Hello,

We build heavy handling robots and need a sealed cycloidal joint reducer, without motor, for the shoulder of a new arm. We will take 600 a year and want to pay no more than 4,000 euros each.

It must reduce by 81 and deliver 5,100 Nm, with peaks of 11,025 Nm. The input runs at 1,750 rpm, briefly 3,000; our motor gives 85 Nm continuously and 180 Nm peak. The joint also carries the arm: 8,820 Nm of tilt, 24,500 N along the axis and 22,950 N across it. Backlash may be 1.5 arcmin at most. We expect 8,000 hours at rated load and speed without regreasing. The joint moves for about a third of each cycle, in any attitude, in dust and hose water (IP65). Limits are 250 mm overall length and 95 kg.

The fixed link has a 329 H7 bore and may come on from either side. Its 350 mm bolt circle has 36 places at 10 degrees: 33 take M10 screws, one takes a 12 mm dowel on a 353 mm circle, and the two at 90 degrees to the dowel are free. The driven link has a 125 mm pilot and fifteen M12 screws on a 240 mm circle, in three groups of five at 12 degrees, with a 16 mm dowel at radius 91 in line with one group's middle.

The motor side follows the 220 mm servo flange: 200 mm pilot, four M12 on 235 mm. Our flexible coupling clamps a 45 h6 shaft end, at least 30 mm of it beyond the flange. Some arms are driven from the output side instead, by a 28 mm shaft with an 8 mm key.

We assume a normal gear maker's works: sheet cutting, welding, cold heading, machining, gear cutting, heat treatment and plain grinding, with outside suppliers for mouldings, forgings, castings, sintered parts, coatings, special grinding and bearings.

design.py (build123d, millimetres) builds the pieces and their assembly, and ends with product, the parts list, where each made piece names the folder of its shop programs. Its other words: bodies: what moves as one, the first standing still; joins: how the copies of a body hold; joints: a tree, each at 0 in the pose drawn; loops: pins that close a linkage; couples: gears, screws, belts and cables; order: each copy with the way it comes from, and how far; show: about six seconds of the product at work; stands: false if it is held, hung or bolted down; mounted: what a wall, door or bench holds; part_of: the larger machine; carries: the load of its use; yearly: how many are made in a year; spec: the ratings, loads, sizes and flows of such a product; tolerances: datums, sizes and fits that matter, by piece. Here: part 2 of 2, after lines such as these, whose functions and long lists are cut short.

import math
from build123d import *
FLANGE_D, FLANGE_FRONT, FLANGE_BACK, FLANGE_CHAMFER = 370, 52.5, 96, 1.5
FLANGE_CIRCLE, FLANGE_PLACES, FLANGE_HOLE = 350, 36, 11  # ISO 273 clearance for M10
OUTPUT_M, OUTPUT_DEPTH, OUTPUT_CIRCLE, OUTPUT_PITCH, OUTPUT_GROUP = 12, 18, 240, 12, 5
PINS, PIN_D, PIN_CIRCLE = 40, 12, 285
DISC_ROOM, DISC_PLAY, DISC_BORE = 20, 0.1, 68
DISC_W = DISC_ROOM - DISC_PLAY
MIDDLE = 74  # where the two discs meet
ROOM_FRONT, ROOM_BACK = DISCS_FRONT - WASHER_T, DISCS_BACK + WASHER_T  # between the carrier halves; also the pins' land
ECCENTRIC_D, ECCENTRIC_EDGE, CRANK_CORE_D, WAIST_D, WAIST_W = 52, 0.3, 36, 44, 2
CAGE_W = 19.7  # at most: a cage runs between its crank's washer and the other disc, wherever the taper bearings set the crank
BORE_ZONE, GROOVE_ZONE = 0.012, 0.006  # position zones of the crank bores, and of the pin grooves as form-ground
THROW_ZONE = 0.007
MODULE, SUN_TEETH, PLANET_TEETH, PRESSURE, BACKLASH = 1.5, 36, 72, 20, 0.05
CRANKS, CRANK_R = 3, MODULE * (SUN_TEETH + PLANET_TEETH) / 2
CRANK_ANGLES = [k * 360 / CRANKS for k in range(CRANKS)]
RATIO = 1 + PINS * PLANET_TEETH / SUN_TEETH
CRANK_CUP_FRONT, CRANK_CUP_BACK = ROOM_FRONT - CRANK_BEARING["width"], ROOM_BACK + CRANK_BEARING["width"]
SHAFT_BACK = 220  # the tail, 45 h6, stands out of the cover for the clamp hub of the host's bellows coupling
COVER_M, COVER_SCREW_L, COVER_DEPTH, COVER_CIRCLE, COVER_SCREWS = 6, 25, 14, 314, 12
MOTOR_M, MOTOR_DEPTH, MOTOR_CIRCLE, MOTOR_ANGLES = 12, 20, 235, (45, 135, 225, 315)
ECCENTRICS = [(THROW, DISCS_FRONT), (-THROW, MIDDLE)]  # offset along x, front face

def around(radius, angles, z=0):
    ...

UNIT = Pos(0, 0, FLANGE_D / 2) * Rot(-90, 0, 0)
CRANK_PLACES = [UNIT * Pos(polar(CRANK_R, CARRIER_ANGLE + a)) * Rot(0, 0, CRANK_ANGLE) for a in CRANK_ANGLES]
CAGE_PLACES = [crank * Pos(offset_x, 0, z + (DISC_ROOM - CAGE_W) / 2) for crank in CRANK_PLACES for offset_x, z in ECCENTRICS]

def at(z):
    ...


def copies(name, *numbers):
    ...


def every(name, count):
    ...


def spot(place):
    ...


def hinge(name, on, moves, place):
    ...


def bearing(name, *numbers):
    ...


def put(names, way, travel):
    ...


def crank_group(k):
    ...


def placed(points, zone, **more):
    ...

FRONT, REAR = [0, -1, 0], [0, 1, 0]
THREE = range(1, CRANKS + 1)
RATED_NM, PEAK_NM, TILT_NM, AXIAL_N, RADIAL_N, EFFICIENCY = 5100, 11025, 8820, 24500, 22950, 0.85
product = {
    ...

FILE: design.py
    "bodies": {
        "housing": ["Housing-1"],
        "carrier": ["Output carrier-1", "Rear carrier-1", "Preload spacer-1", "Input shim-1", "Centre bore circlip-1", "Input seal-1",
                    *every("Main bearing inner ring", 2), *every("Crank bearing outer ring", 6), *every("Input bearing outer ring", 2),
                    *every("Crank shim", 3), *every("Crank bore circlip", 3), *every("Taper pin", 3), *every("Carrier screw", 6),
                    *every("Bonded seal ring", 2), *every("Bonded seal lip", 2), *every("Grease plug", 2)],
        "input shaft": ["Input shaft-1", *every("Input bearing inner ring", 2), *every("Shaft circlip", 2)],
        **{f"crank {k}": [f"Crankshaft-{k}", f"Planet gear-{k}", f"Planet circlip-{k}",
                          *(c for name in ("Crank washer", "Crank bearing inner ring", "Roller cage") for c in copies(name, 2 * k - 1, 2 * k))] for k in THREE},
        "front disc": ["Cycloid disc-1"],
        "rear disc": ["Cycloid disc-2"],
    },
    "joins": [
        ["Main bearing inner ring-1", "Output carrier-1", "press"], ["Main bearing inner ring-2", "Rear carrier-1", "press"],
        *[[ring, "Housing-1", "press"] for ring in every("Main bearing outer ring", 2)],
        *[[f"Crank bearing inner ring-{n}", f"Crankshaft-{(n + 1) // 2}", "press"] for n in range(1, 7)],
        *[[ring, "Input shaft-1", "press"] for ring in every("Input bearing inner ring", 2)],
        *[[ring, "Output carrier-1", "press"] for ring in ["Input bearing outer ring-1", *copies("Crank bearing outer ring", 1, 3, 5)]],
        *[[ring, "Rear carrier-1", "press"] for ring in copies("Crank bearing outer ring", 2, 4, 6)],
        *[[pin, half, "press"] for pin in every("Taper pin", 3) for half in ("Output carrier-1", "Rear carrier-1")],
        *[[f"Planet gear-{k}", f"Crankshaft-{k}", "press"] for k in THREE],
        ["Output seal-1", "Housing-1", "press"], ["Input seal-1", "Output carrier-1", "press"], ["Rear seal-1", "Rear cover-1", "press"],
        *[[clip, "Rear carrier-1", "snap"] for clip in ["Centre bore circlip-1", *every("Crank bore circlip", 3)]],
        *[[clip, "Input shaft-1", "snap"] for clip in every("Shaft circlip", 2)],
        *[[f"Planet circlip-{k}", f"Crankshaft-{k}", "snap"] for k in THREE],
    ],
    "joints": [
        hinge("output", "housing", "carrier", UNIT * at(MIDDLE)),
        hinge("input", "carrier", "input shaft", UNIT * at(MIDDLE)),
        *[hinge(f"crank {k}", "carrier", f"crank {k}", CRANK_PLACES[k - 1] * at(MIDDLE)) for k in THREE],
        hinge("front disc", "crank 1", "front disc", CAGE_PLACES[0] * at(CAGE_W / 2)),
        hinge("rear disc", "crank 1", "rear disc", CAGE_PLACES[1] * at(CAGE_W / 2)),
    ],
    "loops": [{"between": [body, f"crank {k}"], "at": spot(CAGE_PLACES[2 * k - 2 + side] * at(CAGE_W / 2)), "axis": REAR}
              for k in (2, 3) for side, body in enumerate(("front disc", "rear disc"))],
    # In the carrier, the input turns 80 times and the cranks 40 times for one turn of the output: 81 times against the housing.
    "couples": [
        *[{"follows": f"crank {k}", "drive": "input", "ratio": -SUN_TEETH / PLANET_TEETH, "between": [f"Planet gear-{k}", "Input shaft-1"]} for k in THREE],
        {"follows": "output", "drive": "crank 1", "ratio": -1 / PINS, "between": ["Cycloid disc-1", "Ring pin-6"]},
    ],
    # Taper roller bearings come apart: the cups are pressed into the carrier alone, and both cones onto each crank on the bench, its other end on the anvil
    "order": [
        {"put": ["Output carrier-1"]},
        put(["Input bearing outer ring-1", *copies("Crank bearing outer ring", 1, 3, 5)], REAR, 80),
        put(bearing("Main", 1), REAR, 80),
        {"group": "input", "steps": [{"put": ["Input shaft-1"]}, put(["Input bearing inner ring-1"], REAR, 210), put(["Shaft circlip-1"], REAR, 190)]},
        put(["@input"], REAR, 120),
        put(["Housing-1"], REAR, 220),
        put(["Cycloid disc-1"], REAR, 180),
        *[step for k in THREE for step in (crank_group(k), put([f"@crank {k}"], REAR, 140))],
        put(["Cycloid disc-2"], REAR, 160),
        put(every("Ring pin", PINS), REAR, 120),
        put(["Shaft circlip-2"], REAR, 130),
        put(bearing("Main", 2), REAR, 130),
        put(["Preload spacer-1"], REAR, 110),
        put(["Rear carrier-1"], REAR, 130),
        put(every("Taper pin", 3), REAR, 100),
        put(every("Carrier screw", 6), REAR, 100),
        put(copies("Crank bearing outer ring", 2, 4, 6), REAR, 70),
        put(bearing("Input", 2), REAR, 130),
        put(["Input shim-1", *every("Crank shim", 3)], REAR, 110),
        put(["Centre bore circlip-1", *every("Crank bore circlip", 3)], REAR, 110),
        put(every("Planet gear", 3), REAR, 60),
        put(every("Planet circlip", 3), REAR, 30),
        {"group": "cover", "steps": [{"put": ["Rear cover-1"]}, put(["Rear seal-1"], REAR, 30), put(["Cover O-ring-1"], FRONT, 20)]},
        put(["@cover"], REAR, 110),
        put(every("Cover screw", COVER_SCREWS), REAR, 60),
        put(["Output seal-1", "Input seal-1"], FRONT, 30),
        *[put([f"Bonded seal ring-{n}", f"Bonded seal lip-{n}"], way, 25) for n, way in enumerate((FRONT, FRONT, REAR, REAR), 1)],
        put(copies("Grease plug", 1, 2), FRONT, 30),
        put(copies("Grease plug", 3, 4), REAR, 30),
    ],
    # The taper holes are ground through both carrier halves while these are screwed together; the halves carry one number and stay a pair
    # Three cranks share each disc, so bores and eccentrics are placed closely; the rollers are graded for their sizes
    "tolerances": {
        "together": [["Output carrier", "Rear carrier"]],
        "Output carrier": {"features": placed(around(CRANK_R, CRANK_ANGLES, (CRANK_CUP_FRONT + ROOM_FRONT) / 2), BORE_ZONE)},
        "Rear carrier": {"features": placed(around(CRANK_R, CRANK_ANGLES, (ROOM_BACK + CRANK_CUP_BACK) / 2), BORE_ZONE)},
        "Cycloid disc": {"features": placed(around(CRANK_R, CRANK_ANGLES, DISC_W / 2), BORE_ZONE, size="H5")},
        "Crankshaft": {"features": placed([(offset_x + ECCENTRIC_D / 2, 0, z + DISC_ROOM / 2) for offset_x, z in ECCENTRICS], THROW_ZONE, size="h5")},
    },
    "show": [
        {"move": {"input": 720}, "seconds": 1.5},
        {"move": {"input": (RATIO - 1) * 180}, "seconds": 3.5},
        {"move": {"input": (RATIO - 1) * 120}, "seconds": 1.5},
    ],
    "stands": False,
    "mounted": ["Housing-1"],
    "part_of": "industrial robot",
    "carries": [{"on": ["Output carrier-1"], "newtons": AXIAL_N, "way": REAR}, {"on": ["Output carrier-1"], "newtons": RADIAL_N}],
    "spec": {
        "size": [FLANGE_D, SHAFT_BACK, FLANGE_D],
        "grams": 80000,
        "ip": 65,
        "mates": [["Housing-1", f"PCD {FLANGE_CIRCLE}"], ["Output carrier-1", f"PCD {OUTPUT_CIRCLE}"], ["Rear cover-1", f"PCD {MOTOR_CIRCLE}"]],
        "work": [{"drive": "input", "by": "motor", "out": "output", "travel": 360 / (RATIO - 1), "newtons": 1000 * RATED_NM, "rated": round(1000 * RATED_NM / RATIO / EFFICIENCY)}],
        "loads": [{"joint": "output", "newton_metres": PEAK_NM},
                  {"on": "Output carrier-1", "newtons": RADIAL_N, "way": [0, 0, -1], "at": spot(UNIT * at(MIDDLE - 1000 * TILT_NM / RADIAL_N))}],
    },
}
